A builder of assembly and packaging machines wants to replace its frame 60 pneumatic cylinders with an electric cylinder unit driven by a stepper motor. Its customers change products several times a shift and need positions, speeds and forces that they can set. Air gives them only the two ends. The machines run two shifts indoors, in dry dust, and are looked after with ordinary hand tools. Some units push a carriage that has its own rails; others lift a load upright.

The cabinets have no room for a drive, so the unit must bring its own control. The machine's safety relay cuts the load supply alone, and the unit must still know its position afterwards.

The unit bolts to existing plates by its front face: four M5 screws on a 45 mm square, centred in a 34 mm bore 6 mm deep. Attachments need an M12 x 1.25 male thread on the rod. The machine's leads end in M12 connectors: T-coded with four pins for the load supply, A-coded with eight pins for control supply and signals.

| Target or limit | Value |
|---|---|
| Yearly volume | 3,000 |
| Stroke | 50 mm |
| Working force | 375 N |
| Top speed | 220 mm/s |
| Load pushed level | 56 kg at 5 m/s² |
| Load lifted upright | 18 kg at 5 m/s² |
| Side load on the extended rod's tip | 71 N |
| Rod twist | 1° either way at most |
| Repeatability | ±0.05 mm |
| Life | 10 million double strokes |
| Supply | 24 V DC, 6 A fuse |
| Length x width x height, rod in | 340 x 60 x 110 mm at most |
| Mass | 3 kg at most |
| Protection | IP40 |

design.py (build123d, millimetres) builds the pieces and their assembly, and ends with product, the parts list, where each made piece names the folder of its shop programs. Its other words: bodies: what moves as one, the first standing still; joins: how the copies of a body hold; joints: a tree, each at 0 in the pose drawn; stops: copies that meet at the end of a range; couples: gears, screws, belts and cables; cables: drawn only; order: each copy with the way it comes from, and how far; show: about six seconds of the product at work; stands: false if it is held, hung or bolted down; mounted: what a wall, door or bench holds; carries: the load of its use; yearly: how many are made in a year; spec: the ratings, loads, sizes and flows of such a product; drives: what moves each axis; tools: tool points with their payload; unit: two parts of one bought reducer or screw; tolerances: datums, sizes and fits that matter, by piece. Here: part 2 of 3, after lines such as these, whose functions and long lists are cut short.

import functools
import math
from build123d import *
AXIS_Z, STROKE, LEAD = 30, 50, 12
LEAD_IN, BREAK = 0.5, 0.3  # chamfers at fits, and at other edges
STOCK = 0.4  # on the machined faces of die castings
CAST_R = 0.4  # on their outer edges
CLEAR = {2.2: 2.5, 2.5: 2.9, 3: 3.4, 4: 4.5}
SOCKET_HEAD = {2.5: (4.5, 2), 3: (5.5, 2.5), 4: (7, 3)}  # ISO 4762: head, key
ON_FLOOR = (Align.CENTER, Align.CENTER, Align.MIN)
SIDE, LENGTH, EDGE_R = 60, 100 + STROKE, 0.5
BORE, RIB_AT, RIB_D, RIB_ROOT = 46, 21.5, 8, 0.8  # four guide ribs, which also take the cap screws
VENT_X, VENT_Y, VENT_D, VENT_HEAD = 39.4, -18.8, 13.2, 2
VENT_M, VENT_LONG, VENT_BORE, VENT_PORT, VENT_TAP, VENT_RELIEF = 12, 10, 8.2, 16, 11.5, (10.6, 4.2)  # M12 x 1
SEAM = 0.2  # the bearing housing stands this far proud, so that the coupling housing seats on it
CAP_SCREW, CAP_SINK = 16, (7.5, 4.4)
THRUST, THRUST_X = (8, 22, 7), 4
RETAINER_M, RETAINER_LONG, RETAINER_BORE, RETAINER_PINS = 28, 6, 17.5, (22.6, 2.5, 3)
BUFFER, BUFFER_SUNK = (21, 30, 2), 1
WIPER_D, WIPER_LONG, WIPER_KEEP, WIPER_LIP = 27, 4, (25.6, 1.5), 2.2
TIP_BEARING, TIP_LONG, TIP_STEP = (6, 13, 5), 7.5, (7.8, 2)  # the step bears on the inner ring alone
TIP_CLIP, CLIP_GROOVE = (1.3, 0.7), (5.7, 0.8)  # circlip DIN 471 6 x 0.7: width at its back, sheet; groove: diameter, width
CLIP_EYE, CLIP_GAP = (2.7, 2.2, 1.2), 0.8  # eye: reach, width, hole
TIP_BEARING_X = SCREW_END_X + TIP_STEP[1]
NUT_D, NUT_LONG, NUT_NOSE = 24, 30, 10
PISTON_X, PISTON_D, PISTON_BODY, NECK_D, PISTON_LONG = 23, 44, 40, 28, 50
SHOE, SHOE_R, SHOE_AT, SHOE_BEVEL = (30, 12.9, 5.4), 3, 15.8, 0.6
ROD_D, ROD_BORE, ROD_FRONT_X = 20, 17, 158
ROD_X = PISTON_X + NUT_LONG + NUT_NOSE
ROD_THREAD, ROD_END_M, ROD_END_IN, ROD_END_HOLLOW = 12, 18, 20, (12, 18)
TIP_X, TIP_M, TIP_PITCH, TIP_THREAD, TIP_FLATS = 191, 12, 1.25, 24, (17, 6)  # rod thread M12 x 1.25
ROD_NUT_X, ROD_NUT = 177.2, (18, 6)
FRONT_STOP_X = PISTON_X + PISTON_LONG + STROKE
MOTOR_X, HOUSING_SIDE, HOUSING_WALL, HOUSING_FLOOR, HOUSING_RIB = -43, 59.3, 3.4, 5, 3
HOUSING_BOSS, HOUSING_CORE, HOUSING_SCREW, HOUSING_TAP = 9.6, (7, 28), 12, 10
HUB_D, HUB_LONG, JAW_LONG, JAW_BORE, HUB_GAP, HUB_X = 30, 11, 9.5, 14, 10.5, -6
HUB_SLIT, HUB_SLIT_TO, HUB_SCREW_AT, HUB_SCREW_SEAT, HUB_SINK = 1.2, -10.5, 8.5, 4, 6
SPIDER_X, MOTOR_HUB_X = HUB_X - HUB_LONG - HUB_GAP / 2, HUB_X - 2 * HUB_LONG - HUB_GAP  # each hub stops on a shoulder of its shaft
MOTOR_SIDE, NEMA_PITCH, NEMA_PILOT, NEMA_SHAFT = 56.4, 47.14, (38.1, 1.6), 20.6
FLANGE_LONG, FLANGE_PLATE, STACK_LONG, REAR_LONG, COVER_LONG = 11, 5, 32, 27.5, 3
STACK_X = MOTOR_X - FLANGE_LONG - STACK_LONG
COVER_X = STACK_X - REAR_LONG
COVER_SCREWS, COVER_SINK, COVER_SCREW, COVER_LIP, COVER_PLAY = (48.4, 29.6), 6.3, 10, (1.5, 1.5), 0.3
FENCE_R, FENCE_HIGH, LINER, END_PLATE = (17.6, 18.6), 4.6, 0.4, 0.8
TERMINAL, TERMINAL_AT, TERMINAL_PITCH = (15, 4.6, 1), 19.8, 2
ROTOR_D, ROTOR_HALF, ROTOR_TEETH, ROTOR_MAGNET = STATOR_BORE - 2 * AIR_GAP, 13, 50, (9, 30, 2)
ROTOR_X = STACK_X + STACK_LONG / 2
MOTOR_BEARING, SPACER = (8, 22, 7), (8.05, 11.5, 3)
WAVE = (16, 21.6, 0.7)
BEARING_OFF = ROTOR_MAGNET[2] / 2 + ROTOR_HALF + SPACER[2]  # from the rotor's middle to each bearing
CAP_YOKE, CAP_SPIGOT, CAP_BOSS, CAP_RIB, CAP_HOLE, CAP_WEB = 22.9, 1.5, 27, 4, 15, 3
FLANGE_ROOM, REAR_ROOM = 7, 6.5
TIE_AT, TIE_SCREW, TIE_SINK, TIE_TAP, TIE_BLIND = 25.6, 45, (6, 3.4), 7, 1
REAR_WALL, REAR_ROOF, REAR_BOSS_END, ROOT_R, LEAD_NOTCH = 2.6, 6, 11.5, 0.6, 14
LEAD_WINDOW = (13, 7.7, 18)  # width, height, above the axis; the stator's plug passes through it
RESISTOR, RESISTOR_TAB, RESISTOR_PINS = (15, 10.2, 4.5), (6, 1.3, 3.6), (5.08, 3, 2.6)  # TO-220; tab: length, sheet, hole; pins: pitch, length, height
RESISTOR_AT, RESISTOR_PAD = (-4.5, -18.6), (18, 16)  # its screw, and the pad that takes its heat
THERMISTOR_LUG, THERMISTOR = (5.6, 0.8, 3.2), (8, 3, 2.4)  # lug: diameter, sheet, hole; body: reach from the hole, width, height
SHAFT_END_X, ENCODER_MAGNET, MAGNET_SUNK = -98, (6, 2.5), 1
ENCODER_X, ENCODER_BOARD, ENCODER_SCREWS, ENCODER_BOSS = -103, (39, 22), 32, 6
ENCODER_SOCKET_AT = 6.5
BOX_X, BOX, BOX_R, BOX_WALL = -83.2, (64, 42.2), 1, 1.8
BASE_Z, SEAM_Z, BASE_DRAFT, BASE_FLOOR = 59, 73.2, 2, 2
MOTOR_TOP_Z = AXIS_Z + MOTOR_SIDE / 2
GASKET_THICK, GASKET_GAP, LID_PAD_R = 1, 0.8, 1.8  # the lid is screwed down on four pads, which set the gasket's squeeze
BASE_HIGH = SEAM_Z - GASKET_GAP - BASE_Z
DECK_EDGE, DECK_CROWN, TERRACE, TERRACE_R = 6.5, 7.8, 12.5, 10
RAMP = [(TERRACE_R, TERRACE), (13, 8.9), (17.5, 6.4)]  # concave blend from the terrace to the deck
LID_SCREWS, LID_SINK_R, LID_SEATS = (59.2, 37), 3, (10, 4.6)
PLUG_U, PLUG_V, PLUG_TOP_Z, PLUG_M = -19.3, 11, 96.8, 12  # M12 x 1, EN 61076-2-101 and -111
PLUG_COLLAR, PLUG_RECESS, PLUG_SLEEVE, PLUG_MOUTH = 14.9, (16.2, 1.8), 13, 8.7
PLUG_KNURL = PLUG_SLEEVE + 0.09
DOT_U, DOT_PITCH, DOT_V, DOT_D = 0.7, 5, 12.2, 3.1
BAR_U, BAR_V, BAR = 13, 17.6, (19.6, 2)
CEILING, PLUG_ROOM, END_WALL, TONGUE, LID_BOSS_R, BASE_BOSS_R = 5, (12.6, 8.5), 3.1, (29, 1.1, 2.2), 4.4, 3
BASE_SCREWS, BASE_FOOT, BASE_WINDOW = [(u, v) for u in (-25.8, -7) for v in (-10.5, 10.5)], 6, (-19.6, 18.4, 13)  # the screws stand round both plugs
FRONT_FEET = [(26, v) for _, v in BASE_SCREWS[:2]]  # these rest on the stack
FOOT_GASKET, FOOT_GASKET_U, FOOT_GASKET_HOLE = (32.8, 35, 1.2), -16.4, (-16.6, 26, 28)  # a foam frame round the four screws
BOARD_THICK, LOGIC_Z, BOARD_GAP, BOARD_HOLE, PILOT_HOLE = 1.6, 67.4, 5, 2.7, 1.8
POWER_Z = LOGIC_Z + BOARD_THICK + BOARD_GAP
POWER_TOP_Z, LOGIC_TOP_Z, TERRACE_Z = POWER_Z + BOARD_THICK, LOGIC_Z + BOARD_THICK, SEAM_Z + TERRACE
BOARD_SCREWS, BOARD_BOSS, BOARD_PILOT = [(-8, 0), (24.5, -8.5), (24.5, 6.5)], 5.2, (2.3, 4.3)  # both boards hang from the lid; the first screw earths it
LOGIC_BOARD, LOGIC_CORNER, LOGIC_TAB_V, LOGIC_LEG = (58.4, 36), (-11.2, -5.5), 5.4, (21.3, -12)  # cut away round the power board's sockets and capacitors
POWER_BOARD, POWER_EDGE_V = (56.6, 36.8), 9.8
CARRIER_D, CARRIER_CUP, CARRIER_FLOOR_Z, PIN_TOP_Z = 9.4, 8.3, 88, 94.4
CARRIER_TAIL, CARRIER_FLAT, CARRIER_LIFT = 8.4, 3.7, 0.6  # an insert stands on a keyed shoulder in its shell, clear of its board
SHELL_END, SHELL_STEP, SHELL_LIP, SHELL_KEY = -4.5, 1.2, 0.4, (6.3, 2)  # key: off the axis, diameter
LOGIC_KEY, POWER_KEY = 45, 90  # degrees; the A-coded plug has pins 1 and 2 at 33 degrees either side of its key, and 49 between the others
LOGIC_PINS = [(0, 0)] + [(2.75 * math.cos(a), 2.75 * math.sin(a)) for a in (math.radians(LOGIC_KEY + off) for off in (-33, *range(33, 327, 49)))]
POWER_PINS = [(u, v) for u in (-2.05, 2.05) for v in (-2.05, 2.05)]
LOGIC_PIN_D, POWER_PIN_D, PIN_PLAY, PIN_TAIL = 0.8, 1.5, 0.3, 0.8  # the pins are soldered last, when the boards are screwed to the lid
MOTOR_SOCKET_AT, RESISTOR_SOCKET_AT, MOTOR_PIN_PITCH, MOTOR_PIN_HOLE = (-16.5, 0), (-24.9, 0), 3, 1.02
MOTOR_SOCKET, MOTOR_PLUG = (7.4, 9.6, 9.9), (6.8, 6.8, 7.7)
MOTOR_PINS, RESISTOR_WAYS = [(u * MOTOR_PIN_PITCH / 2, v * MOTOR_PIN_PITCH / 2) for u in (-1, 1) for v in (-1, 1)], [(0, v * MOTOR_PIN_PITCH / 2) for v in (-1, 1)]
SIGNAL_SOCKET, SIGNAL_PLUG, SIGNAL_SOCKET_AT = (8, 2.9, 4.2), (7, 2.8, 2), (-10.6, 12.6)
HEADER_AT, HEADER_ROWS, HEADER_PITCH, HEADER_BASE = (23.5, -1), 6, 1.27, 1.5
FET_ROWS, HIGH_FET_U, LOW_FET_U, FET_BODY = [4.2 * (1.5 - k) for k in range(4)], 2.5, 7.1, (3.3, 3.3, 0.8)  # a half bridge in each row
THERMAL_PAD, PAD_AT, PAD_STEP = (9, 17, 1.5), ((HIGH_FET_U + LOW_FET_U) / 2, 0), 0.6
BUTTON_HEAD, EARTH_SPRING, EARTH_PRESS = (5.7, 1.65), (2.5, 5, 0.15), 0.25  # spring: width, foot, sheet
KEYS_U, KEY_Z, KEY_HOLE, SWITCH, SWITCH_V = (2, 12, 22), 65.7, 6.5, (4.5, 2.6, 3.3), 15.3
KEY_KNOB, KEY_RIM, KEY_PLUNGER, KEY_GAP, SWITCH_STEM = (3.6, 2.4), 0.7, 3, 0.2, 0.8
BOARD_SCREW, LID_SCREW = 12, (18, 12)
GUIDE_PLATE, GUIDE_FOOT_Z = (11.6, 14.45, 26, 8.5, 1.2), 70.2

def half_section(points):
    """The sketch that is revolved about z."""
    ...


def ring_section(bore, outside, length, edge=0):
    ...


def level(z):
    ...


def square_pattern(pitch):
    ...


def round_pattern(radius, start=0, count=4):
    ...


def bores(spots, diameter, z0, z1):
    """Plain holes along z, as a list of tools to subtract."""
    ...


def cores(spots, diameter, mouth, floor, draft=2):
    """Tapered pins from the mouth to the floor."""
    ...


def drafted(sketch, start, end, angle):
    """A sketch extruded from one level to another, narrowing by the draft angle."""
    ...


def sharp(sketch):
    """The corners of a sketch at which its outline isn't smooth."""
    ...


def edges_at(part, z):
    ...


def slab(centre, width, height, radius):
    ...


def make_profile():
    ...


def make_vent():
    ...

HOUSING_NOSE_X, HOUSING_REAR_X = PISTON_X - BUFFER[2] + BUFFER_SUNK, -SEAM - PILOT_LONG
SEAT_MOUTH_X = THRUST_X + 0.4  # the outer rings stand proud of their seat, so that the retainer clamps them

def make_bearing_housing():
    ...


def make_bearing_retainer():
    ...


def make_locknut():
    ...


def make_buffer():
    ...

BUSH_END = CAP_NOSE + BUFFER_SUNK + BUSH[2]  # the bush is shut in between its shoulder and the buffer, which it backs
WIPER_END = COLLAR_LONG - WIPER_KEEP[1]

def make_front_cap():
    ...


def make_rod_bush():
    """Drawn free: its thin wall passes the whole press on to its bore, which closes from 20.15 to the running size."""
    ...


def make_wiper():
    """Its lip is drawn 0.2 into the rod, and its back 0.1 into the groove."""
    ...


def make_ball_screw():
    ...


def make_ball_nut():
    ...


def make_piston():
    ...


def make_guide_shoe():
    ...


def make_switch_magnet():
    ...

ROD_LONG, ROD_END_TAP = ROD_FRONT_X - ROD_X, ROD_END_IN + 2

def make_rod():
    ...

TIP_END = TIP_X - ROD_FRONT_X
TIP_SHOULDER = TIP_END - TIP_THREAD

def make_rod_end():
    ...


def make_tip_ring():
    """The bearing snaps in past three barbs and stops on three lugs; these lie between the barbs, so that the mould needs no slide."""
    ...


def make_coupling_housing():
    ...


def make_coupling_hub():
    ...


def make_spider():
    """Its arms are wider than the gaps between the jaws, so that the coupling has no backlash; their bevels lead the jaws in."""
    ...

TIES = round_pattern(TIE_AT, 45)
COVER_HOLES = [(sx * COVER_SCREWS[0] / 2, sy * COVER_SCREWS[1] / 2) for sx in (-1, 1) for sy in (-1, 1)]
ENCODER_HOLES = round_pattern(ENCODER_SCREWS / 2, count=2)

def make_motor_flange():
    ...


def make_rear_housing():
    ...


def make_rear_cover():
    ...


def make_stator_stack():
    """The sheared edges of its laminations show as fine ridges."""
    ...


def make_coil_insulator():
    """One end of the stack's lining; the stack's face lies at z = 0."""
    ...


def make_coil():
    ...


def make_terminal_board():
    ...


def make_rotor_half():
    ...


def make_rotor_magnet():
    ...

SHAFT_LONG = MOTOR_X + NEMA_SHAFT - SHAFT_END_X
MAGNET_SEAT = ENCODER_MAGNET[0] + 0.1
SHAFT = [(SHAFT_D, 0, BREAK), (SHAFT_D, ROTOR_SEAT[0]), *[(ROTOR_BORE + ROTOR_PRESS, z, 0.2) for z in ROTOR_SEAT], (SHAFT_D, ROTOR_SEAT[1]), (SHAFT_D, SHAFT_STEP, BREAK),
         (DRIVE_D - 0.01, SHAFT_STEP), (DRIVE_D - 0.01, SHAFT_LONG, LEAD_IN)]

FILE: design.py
def make_motor_shaft():
    with BuildPart() as p:
        revolve(half_section([(0, MAGNET_SUNK), (MAGNET_SEAT, MAGNET_SUNK), (MAGNET_SEAT, 0), *SHAFT, (0, SHAFT_LONG)]))
    return p.part


def make_rotor_spacer():
    with BuildPart() as p:
        revolve(ring_section(*SPACER, 0.2))
    return p.part


def make_wave_washer():
    """It stands 1.5 high when free, but is drawn only 0.15 into its seat and as much into the bearing"""
    bore, outside, gap = WAVE
    sheet, reach = 0.25, (bore + outside) / 4
    rise = (gap + 0.3 - sheet) / 2
    line = [(x, gap / 2 + rise * math.cos(math.pi * x / reach)) for x in (k * reach / 4 for k in range(-5, 6))]
    with BuildPart() as p:
        with BuildSketch(Plane.XZ):
            with BuildLine():
                upper = Spline([(x, z + sheet / 2) for x, z in line])
                lower = Spline([(x, z - sheet / 2) for x, z in line])
                Line(upper @ 0, lower @ 0)
                Line(upper @ 1, lower @ 1)
            make_face()
        extrude(amount=outside, both=True)
        revolve(Pos(0, 0, -1) * ring_section(bore, outside, gap + 2), mode=Mode.INTERSECT)
    return p.part


# ---------------------------------------------------------------- controller

LID_HOLES = [(su * LID_SCREWS[0] / 2, sv * LID_SCREWS[1] / 2) for su in (-1, 1) for sv in (-1, 1)]
PLUGS = [(PLUG_U, -PLUG_V), (PLUG_U, PLUG_V)]  # power, logic
SHELL_KEYS = [(u + SHELL_KEY[0], v) for u, v in PLUGS]
DOTS = [(DOT_U + k * DOT_PITCH, DOT_V) for k in range(6)]
CROWN_R = ((BOX[1] / 2) ** 2 + (DECK_CROWN - DECK_EDGE) ** 2) / (2 * (DECK_CROWN - DECK_EDGE))


def box_room(end_wall, boss_r):
    """The room inside base or lid at the seam, clear of the corner screws."""
    with BuildSketch() as s:
        Rectangle(BOX[0] - 2 * end_wall, BOX[1] - 2 * BOX_WALL)
        with Locations(LID_HOLES):
            Circle(boss_r, mode=Mode.SUBTRACT)
        fillet(sharp(s), 0.9)
    return s.sketch


def crown():
    """All that lies under the lid's crowned deck."""
    return Solid.make_cylinder(CROWN_R, 2 * BOX[0], Plane((-BOX[0], 0, DECK_CROWN - CROWN_R), z_dir=(1, 0, 0), x_dir=(0, 0, -1)))


def round_terrace(flank):
    """A flank (distance from the plugs, height) that runs across in front of both plugs and round them to the sides, with a plain block of its full height behind."""
    with BuildPart() as p:
        extrude(Plane.XZ.shift_origin((PLUG_U, 0, 0)) * flank, PLUG_V, both=True)
        for side in (-1, 1):
            centre = (PLUG_U, side * PLUG_V, 0)
            revolve(Plane(centre, x_dir=(1, 0, 0), z_dir=(0, -1, 0)) * flank, Axis(centre, (0, 0, side)), 90)
        high = flank.bounding_box().max.Y
        with Locations((PLUG_U, 0, 0)):
            Box(BOX[0] / 2, BOX[1] + 2, high, align=(Align.MAX, Align.CENTER, Align.MIN))
    return p.part


@functools.cache
def cast_lid():
    with BuildSketch() as ramp:
        with BuildLine():
            ThreePointArc(RAMP)
            Polyline(RAMP[-1], (RAMP[-1][0], 0), (0, 0), (0, TERRACE), RAMP[0])
        make_face()
    with BuildSketch() as dome:
        Polygon((0, 0), (PLUG_ROOM[0], 0), (PLUG_ROOM[0], CEILING), (PLUG_ROOM[0] - 2, PLUG_ROOM[1]), (0, PLUG_ROOM[1]), align=None)
    with BuildPart() as room:
        Box(*BOX, CEILING, align=ON_FLOOR)
        add(round_terrace(dome.face()))
        add(drafted(box_room(END_WALL, LID_BOSS_R), 0, TERRACE, 2), mode=Mode.INTERSECT)
        fillet(edges_at(room.part, PLUG_ROOM[1]), 0.6)
        fillet(edges_at(room.part, CEILING).filter_by(lambda e: e.bounding_box().max.X > 0), 0.6)
        with BuildSketch(level(POWER_TOP_Z - SEAM_Z)), Locations(BOARD_SCREWS):
            Circle(BOARD_BOSS / 2)
        extrude(amount=PLUG_ROOM[1], taper=-3, mode=Mode.SUBTRACT)
        add(drafted(slab(PAD_AT, THERMAL_PAD[0] + 1, THERMAL_PAD[1] + 1, 1.5), CEILING, CEILING - PAD_STEP, 10), mode=Mode.SUBTRACT)
    with BuildPart() as p:
        with BuildSketch():
            RectangleRounded(*BOX, BOX_R)
        extrude(amount=TERRACE + 1, taper=1)
        add(crown().fuse(round_terrace(ramp.face())), mode=Mode.INTERSECT)
        sides = p.faces().filter_by(lambda f: f.bounding_box().min.Z < 0.1 < f.bounding_box().max.Z)
        fillet(sides.edges().filter_by(lambda e: e.bounding_box().min.Z > 0.1), CAST_R)
        add(room.part, mode=Mode.SUBTRACT)
        with BuildSketch(), Locations([(side * (BOX[0] / 2 - END_WALL + TONGUE[1] / 2), 0) for side in (-1, 1)]):
            Rectangle(TONGUE[1], TONGUE[0])
        extrude(amount=-TONGUE[2], taper=2)
        for u, v in LID_HOLES:
            with BuildSketch(level(LID_SEATS[u > 0])), Locations((u, v)):
                Circle(LID_SINK_R)
                Rectangle(LID_SINK_R, LID_SINK_R, align=[Align.MIN if w > 0 else Align.MAX for w in (u, v)])
            extrude(amount=TERRACE, taper=-2, mode=Mode.SUBTRACT)
        add(cores(PLUGS, PLUG_SLEEVE - STOCK, TERRACE, PLUG_ROOM[1], 4), mode=Mode.SUBTRACT)
        extrude(level(CEILING - 1) * lamp_outline(0.14), DECK_CROWN - CEILING + 1, taper=2, mode=Mode.SUBTRACT)
    return p.part


def lamp_outline(grow):
    with BuildSketch() as s:
        with Locations(DOTS):
            Circle(DOT_D / 2 + grow)
        with Locations((BAR_U, BAR_V)):
            SlotOverall(BAR[0] + 2 * grow, BAR[1] + 2 * grow)
    return s.sketch


def make_lid():
    with BuildPart() as p:
        add(cast_lid())
        add(bores(PLUGS, PLUG_RECESS[0], TERRACE, TERRACE - PLUG_RECESS[1]), mode=Mode.SUBTRACT)
        add(bores(PLUGS, PLUG_SLEEVE, TERRACE, PLUG_ROOM[1]), mode=Mode.SUBTRACT)
        add(bores(SHELL_KEYS, SHELL_KEY[1], TERRACE, PLUG_ROOM[1]), mode=Mode.SUBTRACT)
        add(bores(LID_HOLES, CLEAR[2.2], 0, TERRACE), mode=Mode.SUBTRACT)
        add(bores(BOARD_SCREWS, BOARD_PILOT[0], 0, POWER_TOP_Z - SEAM_Z + BOARD_PILOT[1]), mode=Mode.SUBTRACT)
    return p.part


def make_light_guide():
    u, v, long, wide, thick = GUIDE_PLATE
    with BuildPart() as p:
        with BuildSketch(level(CEILING - thick)):
            with Locations((u, v)):
                RectangleRounded(long, wide, 0.8)
            with Locations(DOTS[-1]):
                Circle(DOT_D / 2 + 0.4)
        extrude(amount=thick, taper=1)
        extrude(level(CEILING) * lamp_outline(-0.05), DECK_CROWN - CEILING, taper=2)
        extrude(level(CEILING - thick) * lamp_outline(-0.1), GUIDE_FOOT_Z - SEAM_Z - CEILING + thick, taper=1)
        add(crown(), mode=Mode.INTERSECT)
    return p.part


def lid_pads(grow=0):
    with BuildSketch() as s:
        with Locations([(u + math.copysign(LID_PAD_R, u), v + math.copysign(LID_PAD_R, v)) for u, v in LID_HOLES]):
            RectangleRounded(4 * LID_PAD_R + 2 * grow, 4 * LID_PAD_R + 2 * grow, LID_PAD_R + grow)
        RectangleRounded(*BOX, BOX_R, mode=Mode.INTERSECT)
    return s.sketch


def make_controller_base():
    foot = MOTOR_TOP_Z - BASE_Z
    with BuildPart() as p:
        add(drafted(slab((0, 0), *BOX, BOX_R), BASE_HIGH, 0, BASE_DRAFT))
        add(drafted(box_room(BOX_WALL, BASE_BOSS_R), BASE_HIGH, BASE_FLOOR, BASE_DRAFT), mode=Mode.SUBTRACT)
        fillet(edges_at(p.part, BASE_FLOOR), BOX_WALL / 2)
        extrude(level(BASE_HIGH) * lid_pads(), GASKET_GAP, taper=BASE_DRAFT)
        add(cores(BASE_SCREWS + FRONT_FEET, BASE_FOOT, 0, foot))
        add(drafted(slab((BASE_WINDOW[0], 0), *BASE_WINDOW[1:], 1.5), BASE_FLOOR, 0, 2), mode=Mode.SUBTRACT)
        add(bores(BASE_SCREWS, CLEAR[3], foot, BASE_FLOOR), mode=Mode.SUBTRACT)
        add(cores(LID_HOLES, PILOT_HOLE, BASE_HIGH + GASKET_GAP, BASE_FLOOR, 0.5), mode=Mode.SUBTRACT)
        with Locations([Plane((u, BOX[1] / 2, KEY_Z - BASE_Z), z_dir=(0, 1, 0)) for u in KEYS_U]):
            Hole(KEY_HOLE / 2, 2 * BOX_WALL)
    return p.part


def lid_gasket_outline():
    with BuildSketch() as s:
        RectangleRounded(BOX[0] - 0.1, BOX[1] - 0.1, BOX_R)
        add(box_room(BOX_WALL, BASE_BOSS_R), mode=Mode.SUBTRACT)
        add(lid_pads(0.1), mode=Mode.SUBTRACT)
    return s.sketch


def make_lid_gasket():
    with BuildPart() as p:
        extrude(lid_gasket_outline(), GASKET_THICK / 2, both=True)
    return p.part


def make_base_gasket():
    with BuildPart() as p:
        with BuildSketch():
            with Locations((FOOT_GASKET_U, 0)):
                RectangleRounded(*FOOT_GASKET[:2], 1)
            with Locations((FOOT_GASKET_HOLE[0], 0)):
                RectangleRounded(*FOOT_GASKET_HOLE[1:], 2, mode=Mode.SUBTRACT)
        extrude(amount=FOOT_GASKET[2])
    return p.part


def make_thermal_pad():
    with BuildPart() as p:
        with BuildSketch():
            RectangleRounded(*THERMAL_PAD[:2], 1)
        extrude(amount=THERMAL_PAD[2])
    return p.part


KEY_WALL_V = BOX[1] / 2 - (SEAM_Z - GASKET_GAP - KEY_Z) * math.tan(math.radians(BASE_DRAFT))  # the far wall's outside at the keys
KEY_REACH = KEY_WALL_V - SWITCH_V - SWITCH[1] / 2 - SWITCH_STEM - KEY_GAP


def make_button():
    """A grommet of 80 Shore A that snaps through the wall; its knob rides on a conical web, with 1.7 of travel for the gap and the switch's 0.25."""
    (knob, top), flange = KEY_KNOB, -BOX_WALL - 0.8
    with BuildPart() as p:
        revolve(half_section([(0, top), (knob, top, 0.4), (knob, KEY_RIM + 1), (KEY_HOLE - 0.6, KEY_RIM), (KEY_HOLE + 1, KEY_RIM, BREAK), (KEY_HOLE + 1, 0), (KEY_HOLE, 0),
                              (KEY_HOLE, -BOX_WALL), (KEY_HOLE + 1.4, -BOX_WALL), (KEY_HOLE + 1.4, flange), (KEY_HOLE - 1.2, flange), (KEY_HOLE - 1.3, KEY_RIM - 0.4),
                              (KEY_PLUNGER, KEY_RIM + 0.6), (KEY_PLUNGER - 0.4, -KEY_REACH), (0, -KEY_REACH)]))
    return p.part


def around(centre, spots):
    return [(centre[0] + u, centre[1] + v) for u, v in spots]


def logic_outline():
    with BuildSketch() as s:
        Rectangle(*LOGIC_BOARD)
        with Locations(LID_HOLES):
            Circle(BASE_BOSS_R + 0.7, mode=Mode.SUBTRACT)
        with Locations((LOGIC_CORNER[0], LOGIC_TAB_V), (LOGIC_LEG[0], LOGIC_CORNER[1]), (LOGIC_BOARD[0], LOGIC_LEG[1])):
            RectangleRounded(2 * BOX[0], BOX[1], 1, align=Align.MAX, mode=Mode.SUBTRACT)
    return s.sketch


def power_outline():
    with BuildSketch() as s:
        with Locations((0, POWER_EDGE_V)):
            Rectangle(POWER_BOARD[0], POWER_BOARD[1] / 2 + POWER_EDGE_V, align=(Align.CENTER, Align.MAX))
        with Locations(LID_HOLES):
            Circle(LID_BOSS_R + 0.6, mode=Mode.SUBTRACT)
        with Locations(PLUGS[1]):
            Circle(CARRIER_TAIL / 2 + 0.6, mode=Mode.SUBTRACT)
    return s.sketch


def encoder_outline():
    with BuildSketch() as s:
        RectangleRounded(*ENCODER_BOARD, 4)
    return s.sketch


def make_logic_board():
    with BuildPart() as p:
        extrude(logic_outline(), BOARD_THICK)
        add(bores(BOARD_SCREWS, BOARD_HOLE, 0, BOARD_THICK), mode=Mode.SUBTRACT)
        add(bores(around(PLUGS[1], LOGIC_PINS), LOGIC_PIN_D + PIN_PLAY, 0, BOARD_THICK), mode=Mode.SUBTRACT)
    return p.part


def make_power_board():
    with BuildPart() as p:
        extrude(power_outline(), BOARD_THICK)
        add(bores(BOARD_SCREWS, BOARD_HOLE, 0, BOARD_THICK), mode=Mode.SUBTRACT)
        add(bores(around(PLUGS[0], POWER_PINS), POWER_PIN_D + PIN_PLAY, 0, BOARD_THICK), mode=Mode.SUBTRACT)
        add(bores(around(MOTOR_SOCKET_AT, MOTOR_PINS) + around(RESISTOR_SOCKET_AT, RESISTOR_WAYS), MOTOR_PIN_HOLE, 0, BOARD_THICK), mode=Mode.SUBTRACT)
    return p.part


def make_encoder_board():
    with BuildPart() as p:
        extrude(encoder_outline(), BOARD_THICK)
        add(bores(ENCODER_HOLES, BOARD_HOLE, 0, BOARD_THICK), mode=Mode.SUBTRACT)
    return p.part


# ---------------------------------------------------------------- bought electric parts

def carrier_tail():
    with BuildSketch() as s:
        Circle(CARRIER_TAIL / 2)
        split(bisect_by=Plane.YZ.offset(CARRIER_FLAT), keep=Keep.BOTTOM)
    return s.sketch


def make_plug_shell():
    """Press-in M12 housing; its collar's top lies at z = 0. It holds its insert between a shoulder and a rolled lip, and passes the plug's push and twist to the lid."""
    top, seat, step, core = PLUG_TOP_Z - TERRACE_Z, -PLUG_RECESS[1], SHELL_END + SHELL_STEP, PLUG_M - 1.1
    thread = [point for k in range(1, 10) for point in ((core, k - 0.45), (PLUG_M, k - 0.02), (PLUG_M, k + 0.1))]
    with BuildPart() as p:
        revolve(half_section([(0, SHELL_END), (PLUG_KNURL, SHELL_END, BREAK), (PLUG_KNURL, seat), (PLUG_COLLAR, seat), (PLUG_COLLAR, seat + 0.3), (PLUG_COLLAR - 0.3, seat + 0.3),
                              (PLUG_COLLAR - 0.3, -0.25), (PLUG_COLLAR, -0.25), (PLUG_COLLAR, 0), (core, 0), *thread, (core + 0.3, top - 1.5),
                              (core - 0.4, top), (PLUG_MOUTH, top), (PLUG_MOUTH, top - SHELL_LIP), (CARRIER_D, top - SHELL_LIP), (CARRIER_D, step), (0, step)]))
        fillet(edges_at(p.part, top).sort_by(SortBy.RADIUS)[-1], 0.6)
        add(bores([(SHELL_KEY[0], 0)], SHELL_KEY[1] - 0.1, SHELL_END, seat))
        extrude(carrier_tail(), SHELL_END, mode=Mode.SUBTRACT)
    return p.part


def contact_carrier(board_z, pins, pin_d, key):
    """The insert of an M12 plug, measured like its shell."""
    foot, step, floor, top = board_z + CARRIER_LIFT - TERRACE_Z, SHELL_END + SHELL_STEP, CARRIER_FLOOR_Z - TERRACE_Z, PLUG_TOP_Z - SHELL_LIP - TERRACE_Z
    with BuildPart() as p:
        revolve(half_section([(0, step), (CARRIER_D, step), (CARRIER_D, top, BREAK), (CARRIER_CUP, top), (CARRIER_CUP, floor), (0, floor)]))
        extrude(level(foot) * carrier_tail(), step - foot)
        add(bores(round_pattern(CARRIER_CUP / 2 - 0.2, key, 1), 1.2, floor, top - 0.5))
        add(bores(pins, pin_d, foot, floor), mode=Mode.SUBTRACT)
    return p.part


def make_logic_insert():
    return contact_carrier(LOGIC_TOP_Z, LOGIC_PINS, LOGIC_PIN_D, LOGIC_KEY)


def make_power_insert():
    with BuildPart() as p:
        add(contact_carrier(POWER_TOP_Z, POWER_PINS, POWER_PIN_D, POWER_KEY))
        with BuildSketch(level(CARRIER_FLOOR_Z - TERRACE_Z)):  # the T of its coding
            Rectangle(1.6, 2.2)
            Rectangle(CARRIER_CUP / 2, 0.9, align=(Align.MIN, Align.CENTER))
        extrude(amount=PIN_TOP_Z + 1 - CARRIER_FLOOR_Z)
    return p.part


def contact_pin(diameter, board_z):
    with BuildPart() as p:
        revolve(half_section([(0, -PIN_TAIL), (diameter, -PIN_TAIL), (diameter, PIN_TOP_Z - board_z, diameter / 3), (0, PIN_TOP_Z - board_z)]))
    return p.part


def make_logic_pin():
    return contact_pin(LOGIC_PIN_D, LOGIC_Z)


def make_power_pin():
    return contact_pin(POWER_PIN_D, POWER_Z)


def plug_keys(columns):
    """A square and a rounded sleeve in each column, so that the plug goes in one way only."""
    with BuildSketch() as s:
        for side, radius in ((-1, 0.9), (1, 0.2)):
            with Locations((side * MOTOR_PIN_PITCH / 2, 0)), GridLocations(0, MOTOR_PIN_PITCH, 1, columns):
                RectangleRounded(2.5, 2.5, radius)
    return s.sketch


def power_socket(columns):
    """Stands on z = 0, with its pins through the board below."""
    wide, long, high = MOTOR_SOCKET
    with BuildPart() as p:
        Box(wide, long + (columns - 2) * MOTOR_PIN_PITCH, high, align=ON_FLOOR)
        extrude(level(high) * plug_keys(columns), -7, mode=Mode.SUBTRACT)
        with Locations((wide / 2, 0, high - 2)):  # the latch's catch
            Box(2, 1.4, 1.6)
        with BuildSketch(), GridLocations(MOTOR_PIN_PITCH, MOTOR_PIN_PITCH, 2, columns):
            Circle(0.45)
        extrude(amount=-BOARD_THICK - PIN_TAIL)
    return p.part


def power_plug(columns):
    """Its shoulder lies at z = 0."""
    wide, long, high = MOTOR_PLUG
    with BuildPart() as p:
        Box(wide, long + (columns - 2) * MOTOR_PIN_PITCH, high, align=ON_FLOOR)
        extrude(plug_keys(columns), -6.8)
        with BuildSketch(Plane.XZ):  # the latch
            edge = wide / 2
            Polygon((edge, 1), (edge + 1.5, 1), (edge + 1.5, -2.9), (edge + 0.8, -2.9), (edge + 1.5, -4.4), (edge + 2.4, -4.4), (edge + 2.4, 2.6), (edge, 2.6), align=None)
        extrude(amount=1.7, both=True)
        with Locations((0, 0, high)), GridLocations(MOTOR_PIN_PITCH, MOTOR_PIN_PITCH, 2, columns):
            Hole(1, 2)
    return p.part


def make_brake_resistor():
    """Its tab lies on z = 0, with the screw's hole at the origin."""
    (long, wide, high), (tab, sheet, hole), (pitch, pin, pin_z) = RESISTOR, RESISTOR_TAB, RESISTOR_PINS
    with BuildPart() as p:
        Box(tab, wide, sheet, align=ON_FLOOR)
        with Locations(((long - tab) / 2 + tab / 2, 0, 0)):
            Box(long - tab, wide, high, align=ON_FLOOR)
        with Locations([(long - tab / 2 + pin / 2, side * pitch / 2, pin_z) for side in (-1, 1)]):
            Box(pin, 0.8, 0.5)
        Hole(hole / 2)
    return p.part


def make_thermistor():
    """Its ring lug lies on z = 0, with the screw's hole at the origin."""
    (ring, sheet, hole), (reach, wide, high) = THERMISTOR_LUG, THERMISTOR
    with BuildPart() as p:
        Cylinder(ring / 2, sheet, align=ON_FLOOR)
        with Locations((-reach, 0, 0)):
            Box(reach, wide, sheet, align=(Align.MIN, Align.CENTER, Align.MIN))
            Box(reach - ring / 2 - 0.4, wide, high, align=(Align.MIN, Align.CENTER, Align.MIN))  # clear of the screw's head
        Hole(hole / 2)
    return p.part


def make_earth_spring():
    """A contact finger whose foot lies on z = 0. It stands 1.5 higher when free, but is drawn only a little into the screw's head"""
    wide, foot, sheet = EARTH_SPRING
    toe = POWER_Z - BASE_Z - BASE_FLOOR - BUTTON_HEAD[1] + EARTH_PRESS - sheet / 2
    with BuildPart() as p:
        with BuildSketch(Plane.YZ):
            with BuildLine():
                FilletPolyline((-foot / 2, sheet / 2), (foot, sheet / 2), (-foot, toe), (foot / 2, toe), radius=0.9)
            trace(line_width=sheet)
        extrude(amount=wide / 2, both=True)
    return p.part


def make_signal_socket():
    """Its mouth looks along z."""
    with BuildPart() as p:
        Box(*SIGNAL_SOCKET, align=ON_FLOOR)
        with Locations((0, 0.2, SIGNAL_SOCKET[2] - 3)):  # off the middle, which keys it
            Box(SIGNAL_PLUG[0] - 0.6, 1.8, 3, align=ON_FLOOR, mode=Mode.SUBTRACT)
    return p.part


def make_signal_plug():
    with BuildPart() as p:
        Box(*SIGNAL_PLUG, align=ON_FLOOR)
        with Locations((0, 0.2, -2.9)):
            Box(SIGNAL_PLUG[0] - 0.56, 1.84, 2.9, align=ON_FLOOR)
    return p.part


def make_pin_header():
    with BuildPart() as p:
        Box(3.4, HEADER_ROWS * HEADER_PITCH, HEADER_BASE, align=ON_FLOOR)
        with GridLocations(HEADER_PITCH, HEADER_PITCH, 2, HEADER_ROWS):
            Box(0.4, 0.4, BOARD_GAP - 1, align=ON_FLOOR)
    return p.part


def make_header_socket():
    with BuildPart() as p:
        Box(3, HEADER_ROWS * HEADER_PITCH + 0.4, BOARD_GAP - HEADER_BASE - 0.1, align=ON_FLOOR)
        with Locations((0, 0, 0.5)), GridLocations(HEADER_PITCH, HEADER_PITCH, 2, HEADER_ROWS):
            Box(0.5, 0.5, BOARD_GAP, align=ON_FLOOR, mode=Mode.SUBTRACT)
    return p.part


def make_mosfet():
    with BuildPart() as p:
        Box(*FET_BODY, align=ON_FLOOR)
    return p.part


def make_key_switch():
    with BuildPart() as p:
        Box(*SWITCH, align=ON_FLOOR)
        with Locations((0, SWITCH[1] / 2, LOGIC_Z - KEY_Z)):
            Box(2, 2 * SWITCH_STEM, 1.2)
    return p.part


def make_board_spacer():
    with BuildPart() as p:
        revolve(ring_section(BOARD_HOLE, 4.4, BOARD_GAP, 0.2))
    return p.part

# ---------------------------------------------------------------- standard parts

def bearing_ring(size, inner):
    """One ring of a shielded ball bearing; the outer one carries the balls and shields."""
    bore, outside, wide = size
    pitch, ball = (bore + outside) / 2, 0.28 * (outside - bore)
    land, shoulder, recess, edge = pitch - 0.8 * ball, pitch + 0.7 * ball, pitch + 1.05 * ball, BREAK if outside > 15 else BREAK / 2
    with BuildPart() as p:
        if inner:
            revolve(ring_section(bore, land, wide, 0.2))
        else:
            revolve(half_section([(land + 0.4, 0.3), (recess, 0.3), (recess, 0), (outside, 0, edge), (outside, wide, edge), (recess, wide), (recess, wide - 0.3),
                                  (land + 0.4, wide - 0.3), (land + 0.4, wide - 0.6), (shoulder, wide - 0.6), (shoulder, 0.6), (land + 0.4, 0.6)]))
        with Locations((0, 0, wide / 2)):
            if inner:
                Torus(pitch / 2, ball / 2 + 0.03, mode=Mode.SUBTRACT)
            else:
                Torus(pitch / 2, ball / 2)
    return p.part


def shank(diameter, length):
    return half_section([(0, 0), (diameter, 0), (diameter, -length, 0.12 * diameter), (0, -length)])


def socket_screw(diameter, length):
    head, key = SOCKET_HEAD[diameter]
    with BuildPart() as p:
        revolve(shank(diameter, length))
        revolve(half_section([(0, 0), (head, 0), (head, diameter, 0.09 * diameter), (0, diameter)]))
        with BuildSketch(level(diameter)):
            RegularPolygon(key / 2, 6, major_radius=False)
        extrude(amount=-0.55 * diameter, mode=Mode.SUBTRACT)
        revolve(half_section([(0, diameter), (1.35 * key, diameter), (0.9 * key, diameter - 0.15 * key), (0, diameter - 0.15 * key)]), mode=Mode.SUBTRACT)
    return p.part


def make_base_screw():
    head, high = BUTTON_HEAD
    with BuildPart() as p:
        revolve(shank(3, 8))
        revolve(half_section([(0, 0), (head, 0), (head, 0.4), (4.6, 1.2), (3, high), (0, high)]))
        with BuildSketch(level(high)):
            RegularPolygon(1, 6, major_radius=False)
        extrude(amount=-1.1, mode=Mode.SUBTRACT)
    return p.part


def make_cover_screw():
    head = 5.6
    with BuildPart() as p:
        revolve(half_section([(0, 0), (head, 0), (head, -0.35), (3, -1.65), (3, -COVER_SCREW, BREAK), (0, -COVER_SCREW)]))
        for angle in (45, 135):
            with BuildSketch(Plane.XZ.rotated((0, 0, angle))):
                Polygon((-1.6, 0), (1.6, 0), (0.4, -1.8), (-0.4, -1.8), align=None)
            extrude(amount=0.35, both=True, mode=Mode.SUBTRACT)
    return p.part


def pan_screw(body, head, high):
    with BuildPart() as p:
        revolve(body)
        revolve(half_section([(0, high), (head - 1.4, high), (head - 0.4, high - 0.3), (head, high - 0.8), (head, 0), (0, 0)]))
        with BuildSketch(level(high)):  # hexalobular recess
            Circle(1)
            with PolarLocations(1.1, 6):
                Circle(0.38, mode=Mode.SUBTRACT)
        extrude(amount=-1, mode=Mode.SUBTRACT)
    return p.part


def tapping_screw(length):
    return pan_screw(half_section([(0, 0), (2.2, 0), (2.2, 1.76 - length), (0.4, -length), (0, -length)]), 4.2, 1.8)


def make_board_screw():
    return pan_screw(shank(2.5, BOARD_SCREW), 5, 2.1)


def make_rod_nut():
    flats, high = ROD_NUT
    corners = flats / math.cos(math.radians(30))
    with BuildPart() as p:
        with BuildSketch():
            RegularPolygon(corners / 2, 6)
        extrude(amount=high)
        revolve(half_section([(TIP_M, 0, LEAD_IN), (flats + 1, 0), (corners + 0.2, 0.5), (corners + 0.2, high - 0.5), (flats + 1, high), (TIP_M, high, LEAD_IN)]), mode=Mode.INTERSECT)
    return p.part


def make_tip_clip():
    """It is spread by its eyes and goes on over the screw's end, inside the tip ring's rim."""
    seat, (back, thick), (reach, wide, hole) = CLIP_GROOVE[0] / 2, TIP_CLIP, CLIP_EYE
    with BuildPart() as p:
        with BuildSketch():
            Circle(seat + reach)
            Rectangle(seat + 2 * reach, CLIP_GAP + 2 * wide, align=(Align.MIN, Align.CENTER), mode=Mode.INTERSECT)
            with Locations((-back / 4, 0)):
                Circle(seat + back * 3 / 4)
            Circle(seat, mode=Mode.SUBTRACT)
            Rectangle(seat + 2 * reach, CLIP_GAP, align=(Align.MIN, Align.CENTER), mode=Mode.SUBTRACT)
            with Locations([(seat + hole, side * (CLIP_GAP + wide) / 2) for side in (-1, 1)]):
                Circle(hole / 2, mode=Mode.SUBTRACT)
        extrude(amount=thick)
    return p.part


def make_encoder_magnet():
    with BuildPart() as p:
        revolve(half_section([(0, 0), (ENCODER_MAGNET[0], 0, 0.15), (*ENCODER_MAGNET, 0.15), (0, ENCODER_MAGNET[1])]))
    return p.part


def make_plug_seal():
    with BuildPart() as p:
        Torus(7.7, 0.5)
    return p.part


# ---------------------------------------------------------------- places

def ahead(x, spot=(0, 0), turn=0):
    """On the rod's axis or beside it, with the piece's z toward the rod's tip and its y upward."""
    return Location(Plane((x, 0, AXIS_Z), x_dir=(0, 1, 0), z_dir=(1, 0, 0))) * Location((*spot, 0), turn)


def astern(x, spot=(0, 0), turn=0):
    """The same, with the piece's z toward the motor."""
    return Location(Plane((x, 0, AXIS_Z), x_dir=(0, -1, 0), z_dir=(-1, 0, 0))) * Location((*spot, 0), turn)


def in_box(z, spot=(0, 0), turn=(0, 0, 0)):
    return Location((BOX_X + spot[0], spot[1], z), turn)


HANGING, LATCH_NEAR = (180, 0, 0), (180, 0, 90)
SCREW_HUB, MOTOR_HUB = astern(HUB_X), ahead(MOTOR_HUB_X, turn=90)
HUB_SCREW = Location((HUB_SCREW_AT, HUB_SCREW_SEAT, HUB_LONG / 2), (-90, 0, 0))
ENCODER_BACK_X, TERMINAL_X = ENCODER_X - BOARD_THICK, STACK_X - FENCE_HIGH
ENCODER_SOCKET = Location((ENCODER_BACK_X - SIGNAL_SOCKET[1] / 2, 0, AXIS_Z + ENCODER_SOCKET_AT - SIGNAL_SOCKET[2] / 2), (0, 0, 90))
LOGIC_SOCKET = in_box(LOGIC_Z - SIGNAL_SOCKET[1] / 2, (SIGNAL_SOCKET_AT[0], SIGNAL_SOCKET_AT[1] + SIGNAL_SOCKET[2] / 2), (90, 0, 180))
RESISTOR_X = STACK_X - REAR_BOSS_END
RESISTOR_SEAT = ahead(RESISTOR_X, RESISTOR_AT) * Location((0, 0, 0), HANGING)

if __name__ == "__main__":
    buffer, hub, shoe, coil, insulator, rotor_half, spacer = make_buffer(), make_coupling_hub(), make_guide_shoe(), make_coil(), make_coil_insulator(), make_rotor_half(), make_rotor_spacer()
    thrust_inner, thrust_outer, motor_inner, motor_outer = bearing_ring(THRUST, True), bearing_ring(THRUST, False), bearing_ring(MOTOR_BEARING, True), bearing_ring(MOTOR_BEARING, False)
    cap_screw, housing_screw, hub_screw, tie_screw, encoder_screw = socket_screw(4, CAP_SCREW), socket_screw(4, HOUSING_SCREW), socket_screw(3, 12), socket_screw(3, TIE_SCREW), socket_screw(2.5, 6)
    cover_screw, base_screw, board_screw, long_screw, short_screw = make_cover_screw(), make_base_screw(), make_board_screw(), tapping_screw(LID_SCREW[0]), tapping_screw(LID_SCREW[1])
    shell, seal, logic_pin, power_pin, signal_socket, signal_plug = make_plug_shell(), make_plug_seal(), make_logic_pin(), make_power_pin(), make_signal_socket(), make_signal_plug()
    mosfet, switch, button, board_spacer = make_mosfet(), make_key_switch(), make_button(), make_board_spacer()
    thrust_stations, motor_stations = (THRUST_X, THRUST_X + THRUST[2]), (ROTOR_X - BEARING_OFF - MOTOR_BEARING[2], ROTOR_X + BEARING_OFF)
    assembly = Compound(children=[
        ahead(0) * make_profile(),  # Profile-1
        Location((VENT_X, VENT_Y, SIDE)) * make_vent(),  # Vent-1
        ahead(0) * make_bearing_housing(),  # Bearing housing-1
        *[ahead(x) * thrust_outer for x in thrust_stations],  # Thrust bearing outer
        *[ahead(x) * thrust_inner for x in thrust_stations],  # Thrust bearing inner
        ahead(THRUST_X) * make_bearing_retainer(),  # Bearing retainer-1
        ahead(THRUST_X) * make_locknut(),  # Locknut-1
        *[ahead(x) * buffer for x in (PISTON_X - BUFFER[2], FRONT_STOP_X)],  # Buffer
        *[astern(CAP_SINK[1], spot) * cap_screw for spot in round_pattern(RIB_AT)],  # Cap screw
        *[ahead(LENGTH - CAP_SINK[1], spot) * cap_screw for spot in round_pattern(RIB_AT)],  # Cap screw
        ahead(LENGTH) * make_front_cap(),  # Front cap-1
        astern(LENGTH + BUSH_END) * make_rod_bush(),  # Rod bush-1
        ahead(LENGTH + WIPER_END - WIPER_LONG) * make_wiper(),  # Wiper-1
        ahead(0) * make_ball_screw(),  # Ball screw-1
        ahead(PISTON_X) * make_ball_nut(),  # Ball nut-1
        ahead(PISTON_X) * make_piston(),  # Piston-1
        *[Location((PISTON_X + PISTON_BODY / 2, 0, AXIS_Z), (90 * k, 0, 0)) * Location((0, 0, SHOE_AT)) * shoe for k in range(4)],  # Guide shoe
        ahead(PISTON_X + PISTON_BODY) * make_switch_magnet(),  # Switch magnet-1
        ahead(ROD_X) * make_rod(),  # Rod-1
        ahead(ROD_FRONT_X) * make_rod_end(),  # Rod end-1
        ahead(ROD_NUT_X) * make_rod_nut(),  # Rod nut-1
        ahead(TIP_BEARING_X) * bearing_ring(TIP_BEARING, True),  # Tip bearing inner-1
        ahead(TIP_BEARING_X) * bearing_ring(TIP_BEARING, False),  # Tip bearing outer-1
        ahead(TIP_BEARING_X) * make_tip_ring(),  # Tip ring-1
        ahead(TIP_BEARING_X + TIP_BEARING[2]) * make_tip_clip(),  # Tip clip-1
        ahead(MOTOR_X) * make_coupling_housing(),  # Coupling housing-1
        *[astern(-SEAM - HOUSING_FLOOR, spot) * housing_screw for spot in round_pattern(RIB_AT, 45)],  # Housing screw
        *[astern(MOTOR_X - FLANGE_PLATE, spot) * housing_screw for spot in square_pattern(NEMA_PITCH)],  # Motor screw
        *[place * hub for place in (SCREW_HUB, MOTOR_HUB)],  # Coupling hub
        *[place * HUB_SCREW * hub_screw for place in (SCREW_HUB, MOTOR_HUB)],  # Hub screw
        ahead(SPIDER_X, turn=45) * make_spider(),  # Spider-1
        astern(STACK_X + STACK_LONG) * make_motor_flange(),  # Motor flange-1
        ahead(STACK_X) * make_stator_stack(),  # Stator stack-1
        *[place * insulator for place in (astern(STACK_X), ahead(STACK_X + STACK_LONG))],  # Coil insulator
        *[ahead(ROTOR_X, turn=45 * k) * coil for k in range(8)],  # Coil
        astern(TERMINAL_X, (0, TERMINAL_AT)) * make_terminal_board(),  # Terminal board-1
        ahead(STACK_X) * make_rear_housing(),  # Rear housing-1
        *[ahead(MOTOR_X - TIE_SINK[1], spot) * tie_screw for spot in TIES],  # Tie screw
        ahead(SHAFT_END_X) * make_motor_shaft(),  # Motor shaft-1
        astern(ROTOR_X - ROTOR_MAGNET[2] / 2) * rotor_half,  # Rotor half-1
        ahead(ROTOR_X + ROTOR_MAGNET[2] / 2, turn=180 / ROTOR_TEETH) * rotor_half,  # Rotor half-2
        ahead(ROTOR_X - ROTOR_MAGNET[2] / 2) * make_rotor_magnet(),  # Rotor magnet-1
        *[ahead(x) * spacer for x in (ROTOR_X - BEARING_OFF, ROTOR_X + BEARING_OFF - SPACER[2])],  # Rotor spacer
        *[ahead(x) * motor_inner for x in motor_stations],  # Motor bearing inner
        *[ahead(x) * motor_outer for x in motor_stations],  # Motor bearing outer
        ahead(motor_stations[1] + MOTOR_BEARING[2]) * make_wave_washer(),  # Wave washer-1
        astern(SHAFT_END_X + MAGNET_SUNK) * make_encoder_magnet(),  # Encoder magnet-1
        ahead(ENCODER_BACK_X) * make_encoder_board(),  # Encoder board-1
        *[astern(ENCODER_BACK_X, spot) * encoder_screw for spot in ENCODER_HOLES],  # Encoder screw
        *[place * signal_socket for place in (ENCODER_SOCKET, LOGIC_SOCKET)],  # Signal socket
        *[place * Location((0, 0, SIGNAL_SOCKET[2])) * signal_plug for place in (ENCODER_SOCKET, LOGIC_SOCKET)],  # Signal plug
        RESISTOR_SEAT * make_brake_resistor(),  # Brake resistor-1
        RESISTOR_SEAT * Location((0, 0, RESISTOR_TAB[1])) * make_thermistor(),  # Thermistor-1
        RESISTOR_SEAT * Location((0, 0, RESISTOR_TAB[1] + THERMISTOR_LUG[1])) * socket_screw(3, 8),  # Resistor screw-1
        ahead(COVER_X) * make_rear_cover(),  # Rear cover-1
        *[astern(COVER_X - COVER_LONG, spot) * cover_screw for spot in COVER_HOLES],  # Cover screw
        in_box(MOTOR_TOP_Z) * make_base_gasket(),  # Base gasket-1
        in_box(BASE_Z) * make_controller_base(),  # Controller base-1
        *[in_box(BASE_Z + BASE_FLOOR, spot) * base_screw for spot in BASE_SCREWS],  # Base screw
        *[in_box(KEY_Z, (u, KEY_WALL_V), (-90, 0, 0)) * button for u in KEYS_U],  # Button
        in_box(LOGIC_Z) * make_logic_board(),  # Logic board-1
        *[in_box(LOGIC_Z, (u, SWITCH_V), (0, 180, 0)) * switch for u in KEYS_U],  # Key switch
        *[in_box(LOGIC_TOP_Z, spot) * board_spacer for spot in BOARD_SCREWS],  # Board spacer
        in_box(LOGIC_TOP_Z, HEADER_AT) * make_header_socket(),  # Header socket-1
        in_box(TERRACE_Z, PLUGS[1]) * shell,  # Logic shell-1
        in_box(TERRACE_Z, PLUGS[1]) * make_logic_insert(),  # Logic insert-1
        *[in_box(LOGIC_Z, spot) * logic_pin for spot in around(PLUGS[1], LOGIC_PINS)],  # Logic pin
        in_box(POWER_Z) * make_power_board(),  # Power board-1
        in_box(POWER_Z, HEADER_AT, HANGING) * make_pin_header(),  # Pin header-1
        in_box(POWER_Z, MOTOR_SOCKET_AT, LATCH_NEAR) * power_socket(2),  # Motor socket-1
        in_box(POWER_Z - MOTOR_SOCKET[2], MOTOR_SOCKET_AT, LATCH_NEAR) * power_plug(2),  # Motor plug-1
        in_box(POWER_Z, RESISTOR_SOCKET_AT, LATCH_NEAR) * power_socket(1),  # Resistor socket-1
        in_box(POWER_Z - MOTOR_SOCKET[2], RESISTOR_SOCKET_AT, LATCH_NEAR) * power_plug(1),  # Resistor plug-1
        in_box(POWER_Z, BASE_SCREWS[0], (0, 180, 0)) * make_earth_spring(),  # Earth spring-1
        in_box(TERRACE_Z, PLUGS[0]) * shell,  # Power shell-1
        in_box(TERRACE_Z, PLUGS[0]) * make_power_insert(),  # Power insert-1
        *[in_box(POWER_Z, spot) * power_pin for spot in around(PLUGS[0], POWER_PINS)],  # Power pin
        *[in_box(POWER_TOP_Z, (HIGH_FET_U, v)) * mosfet for v in FET_ROWS],  # High MOSFET
        *[in_box(POWER_TOP_Z, (LOW_FET_U, v)) * mosfet for v in FET_ROWS],  # Low MOSFET
        *[in_box(LOGIC_Z, spot, HANGING) * board_screw for spot in BOARD_SCREWS],  # Board screw
        in_box(SEAM_Z + CEILING - PAD_STEP - THERMAL_PAD[2], PAD_AT) * make_thermal_pad(),  # Thermal pad-1
        in_box(SEAM_Z - GASKET_GAP / 2) * make_lid_gasket(),  # Lid gasket-1
        in_box(SEAM_Z) * make_lid(),  # Lid-1
        in_box(SEAM_Z) * make_light_guide(),  # Light guide-1
        *[in_box(TERRACE_Z - 0.8, spot) * seal for spot in PLUGS],  # Plug seal
        *[in_box(SEAM_Z + LID_SEATS[0], spot) * long_screw for spot in LID_HOLES[:2]],  # Long lid screw
        *[in_box(SEAM_Z + LID_SEATS[1], spot) * short_screw for spot in LID_HOLES[2:]],  # Short lid screw
    ])


def copies(name, count, first=1):
    return [f"{name}-{k}" for k in range(first, first + count)]


def made(folder, material, finish, *threads, **more):
    return {"folder": folder, "material": material, "finish": finish, **({"threads": [t for some in threads for t in some]} if threads else {}), **more}


def bought(name, material, finish, grams, *threads, **more):
    return {"bought": name, "material": material, "finish": finish, "grams": grams, **({"threads": [t for some in threads for t in some]} if threads else {}), **more}


def thread(diameter, pitch, z0, z1, male=False, spots=((0, 0),)):
    return [{"male": male, "d": diameter, "pitch": pitch, "from": [x, y, z0], "to": [x, y, z1]} for x, y in spots]


def put(names, way=None, travel=30, **more):
    return {"put": [names] if isinstance(names, str) else names, **({"from": way, "travel": travel} if way else {}), **more}


def wire(diameter, colour, *corners):
    """A lead along straight runs, with a bend of three diameters' radius at each corner."""
    spots = [Vector(corner) for corner in corners]
    ways = [(end - start).normalized() for start, end in zip(spots, spots[1:])]
    points = [(spots[0], ways[0])]
    for spot, before, after in zip(spots[1:], ways, ways[1:]):
        reach = 3 * diameter * math.tan(math.radians(before.get_angle(after)) / 2)
        points += [(spot - before * reach, before), (spot + after * reach, after)]
    return {"d": diameter, "finish": f"{colour} plastic", "through": [["frame", *([round(v, 2) for v in both] for both in point)] for point in points + [(spots[-1], ways[-1])]]}


# Every lead to the controller lies in a loop in the rear housing, long enough to let its plug rise 35 with the controller's head
PLUG_BACK_Z, LOOP_X, LOOP_Y, LOOP_Z, RISER_Y = POWER_Z - MOTOR_SOCKET[2] - MOTOR_PLUG[2], COVER_X + 2.5, 18, AXIS_Z + 13, 5.2


def phase_lead(k, colour):
    """From the terminal board through the web's window, round the near side and up into the motor's plug."""
    inner, upper = divmod(k, 2)
    start, y, z = TERMINAL_X - TERMINAL[2], (k - 1.5) * TERMINAL_PITCH, AXIS_Z + LEAD_WINDOW[2]
    lane, side, height = STACK_X - REAR_ROOM - CAP_WEB - 2.2 - 1.6 * inner, 1.6 * inner - LOOP_Y, LOOP_Z + 2.2 + 1.6 * upper
    u, v = around(MOTOR_SOCKET_AT, MOTOR_PINS)[2 * inner + 1 - upper]
    return wire(1.4, colour, (start, y, z), (lane, y, height), (lane, side, height), (LOOP_X - 4.6 + 2.2 * inner, side, height), (BOX_X + u, v, height + 5), (BOX_X + u, v, PLUG_BACK_Z))


def encoder_lead(k, colour):
    """From the encoder's plug round the far side, up beside the motor's plug and into the logic board's socket."""
    start, end = (socket * Location((way * (k - 2.5), 0, SIGNAL_SOCKET[2] + SIGNAL_PLUG[2])) for socket, way in ((ENCODER_SOCKET, 1), (LOGIC_SOCKET, -1)))
    (x0, y0, _), (x1, _, z1), height = start.position, end.position, LOOP_Z + 0.8 * (5 - k)
    riser = x1 - 5.6
    return wire(0.7, colour, start.position, (x0, y0, height), (LOOP_X, LOOP_Y, height), (riser, LOOP_Y, height), (riser, RISER_Y, height), (riser, RISER_Y, BASE_Z), (x1, RISER_Y, z1), end.position)


def resistor_lead(side):
    """From a pin of the brake resistor round behind the encoder, and up into its plug."""
    x, y, z = (RESISTOR_SEAT * Location((RESISTOR[0] - RESISTOR_TAB[0] / 2 + RESISTOR_PINS[1], -side * RESISTOR_PINS[0] / 2, RESISTOR_PINS[2]))).position
    turn, back, across, plug = y + 4, side - 10, AXIS_Z - side, (BOX_X + RESISTOR_SOCKET_AT[0], side * MOTOR_PIN_PITCH / 2)
    return wire(1.2, "white", (x, y, z), (x, turn, z), (LOOP_X, turn, z), (LOOP_X, back, z), (LOOP_X, back, across), (LOOP_X, plug[1], across), (LOOP_X, plug[1], LOOP_Z + 4),
                (*plug, PLUG_BACK_Z - 2), (*plug, PLUG_BACK_Z))


def thermistor_lead(side):
    """From the thermistor on the brake resistor up to the encoder board's front, where it is soldered."""
    x, y, z = (RESISTOR_SEAT * Location((-THERMISTOR[0], -0.6 * side, RESISTOR_TAB[1] + THERMISTOR[2] / 2))).position
    riser, height = y - 3 + 0.6 * side, AXIS_Z - 8
    return wire(0.7, "black", (x, y, z), (x, riser, z), (x, riser, height), (ENCODER_X, riser, height))


FRONT, REAR, UP, DOWN = [1, 0, 0], [-1, 0, 0], [0, 0, 1], [0, 0, -1]
BALL_SCREW, STATOR, ROTOR = "ball screw 12 x 12 with nut, ends machined", "wound stator of a frameless stepper motor 57, 24 V 4.2 A 1.2 Nm", "rotor of a frameless stepper motor 57, 50 teeth"
THRUST_BEARING, LOGIC_PLUG, POWER_PLUG = "angular contact ball bearing 708 8x22x7, paired back to back", "press-in M12 panel plug, A-coded, 8 pins, 2 A", "press-in M12 panel plug, T-coded, 4 pins, 12 A"
SMALL_BEARING, ROTOR_BEARING = "deep groove ball bearing 686-2Z 6x13x5", "deep groove ball bearing 608-2Z 8x22x7"
STATOR_PARTS = ["Stator stack-1", *copies("Coil insulator", 2), *copies("Coil", 8), "Terminal board-1"]
ROTOR_PARTS = [*copies("Rotor half", 2), "Rotor magnet-1"]
LOGIC_PLUG_PARTS, POWER_PLUG_PARTS = ["Logic shell-1", "Logic insert-1", *copies("Logic pin", 8)], ["Power shell-1", "Power insert-1", *copies("Power pin", 4)]
MOSFETS = copies("High MOSFET", 4) + copies("Low MOSFET", 4)

product = {
    "name": "Electric rod cylinder with stepper drive, frame 60, stroke 50",
    "yearly": 3000,
    "pieces": {
        "Profile": made("profile", "aluminium 6063-T6", "anodised aluminium", [{"male": False, "d": VENT_M, "pitch": 1, "from": [VENT_Y, SIDE / 2 - VENT_HEAD, VENT_X], "to": [VENT_Y, SIDE / 2 - VENT_TAP, VENT_X]}]),
        "Vent": made("vent", "acetal (POM)", "#2f8fdd plastic", thread(VENT_M, 1, -VENT_HEAD - VENT_RELIEF[1], -VENT_LONG, True)),
        "Bearing housing": made("bearing_housing", "aluminium 6061-T6", "aluminium", thread(RETAINER_M, 1, HOUSING_REAR_X, SEAT_MOUTH_X - 2)),
        "Bearing retainer": made("bearing_retainer", "free-cutting steel 11SMnPb30", "blackened steel", thread(RETAINER_M, 1, -RETAINER_LONG, 0, True)),
        "Locknut": made("locknut", "free-cutting steel 11SMnPb30", "blackened steel"),
        "Buffer": made("buffer", "rubber NBR", "black rubber"),
        "Front cap": made("front_cap", "aluminium 6061-T6", "anodised aluminium"),
        "Wiper": made("wiper", "TPU", "#303030 plastic"),
        "Piston": made("piston", "aluminium 6061-T6", "aluminium", thread(ROD_D, 1, NUT_LONG, PISTON_LONG)),
        "Guide shoe": made("guide_shoe", "acetal (POM)", "white plastic"),
        "Rod": made("rod", "stainless steel 304", "stainless steel", thread(ROD_D, 1, 0, ROD_THREAD, True), thread(ROD_END_M, 1, ROD_LONG, ROD_LONG - ROD_END_TAP)),
        "Rod end": made("rod_end", "stainless steel 303", "stainless steel", thread(ROD_END_M, 1, -2, -ROD_END_IN, True), thread(TIP_M, TIP_PITCH, TIP_SHOULDER + 2.5, TIP_END, True)),
        "Tip ring": made("tip_ring", "acetal (POM)", "white plastic"),
        "Coupling housing": made("coupling_housing", "aluminium A380", "aluminium"),
        "Coupling hub": made("coupling_hub", "aluminium 7075-T6", "aluminium"),
        "Spider": made("spider", "TPU", "red plastic"),
        "Motor flange": made("motor_flange", "aluminium A380", "aluminium"),
        "Rear housing": made("rear_housing", "aluminium A380", "aluminium"),
        "Rear cover": made("rear_cover", "aluminium A380", "aluminium"),
        "Motor shaft": made("motor_shaft", "stainless steel 303", "stainless steel"),
        "Rotor spacer": made("rotor_spacer", "aluminium 6061-T6", "aluminium"),
        "Controller base": made("controller_base", "PA6-GF30", "#2e2e2e plastic"),
        "Lid": made("lid", "aluminium A380", "aluminium"),
        "Light guide": made("light_guide", "PC", "#555555 plastic"),  # smoked
        "Button": made("button", "silicone", "dark grey rubber"),
        "Base gasket": made("base_gasket", "foam", "black rubber"),
        "Lid gasket": made("lid_gasket", "rubber NBR", "black rubber"),
        "Thermal pad": made("thermal_pad", "silicone", "#9fb4c8 rubber"),  # ceramic-filled silicone
        "Logic board": made("logic_board", "FR4", "green plastic"),
        "Power board": made("power_board", "FR4", "green plastic"),
        "Encoder board": made("encoder_board", "FR4", "green plastic"),
        "Ball screw": bought(BALL_SCREW, "bearing steel 100Cr6", "steel", 93, thread(THRUST[0], 1, HUB_X, THRUST_X + 1, True)),
        "Ball nut": bought(BALL_SCREW, "case-hardening steel 16MnCr5", "steel", 90, thread(ROD_D, 1, NUT_LONG + 2, NUT_LONG + NUT_NOSE, True)),
        "Thrust bearing inner": bought(THRUST_BEARING, "bearing steel 100Cr6", "steel", 4),
        "Thrust bearing outer": bought(THRUST_BEARING, "bearing steel 100Cr6", "steel", 8),
        "Tip bearing inner": bought(SMALL_BEARING, "bearing steel 100Cr6", "steel", 0.9),
        "Tip bearing outer": bought(SMALL_BEARING, "bearing steel 100Cr6", "steel", 1.8),
        "Motor bearing inner": bought(ROTOR_BEARING, "bearing steel 100Cr6", "steel", 3.5),
        "Motor bearing outer": bought(ROTOR_BEARING, "bearing steel 100Cr6", "steel", 8.5),
        "Tip clip": bought("circlip for shafts DIN 471 6x0.7", "spring steel", "blackened steel", 0.1, flexible=True),
        "Rod bush": bought("polymer plain bearing bush 20x23x20", "acetal (POM)", "#d8cf9c plastic", 3),
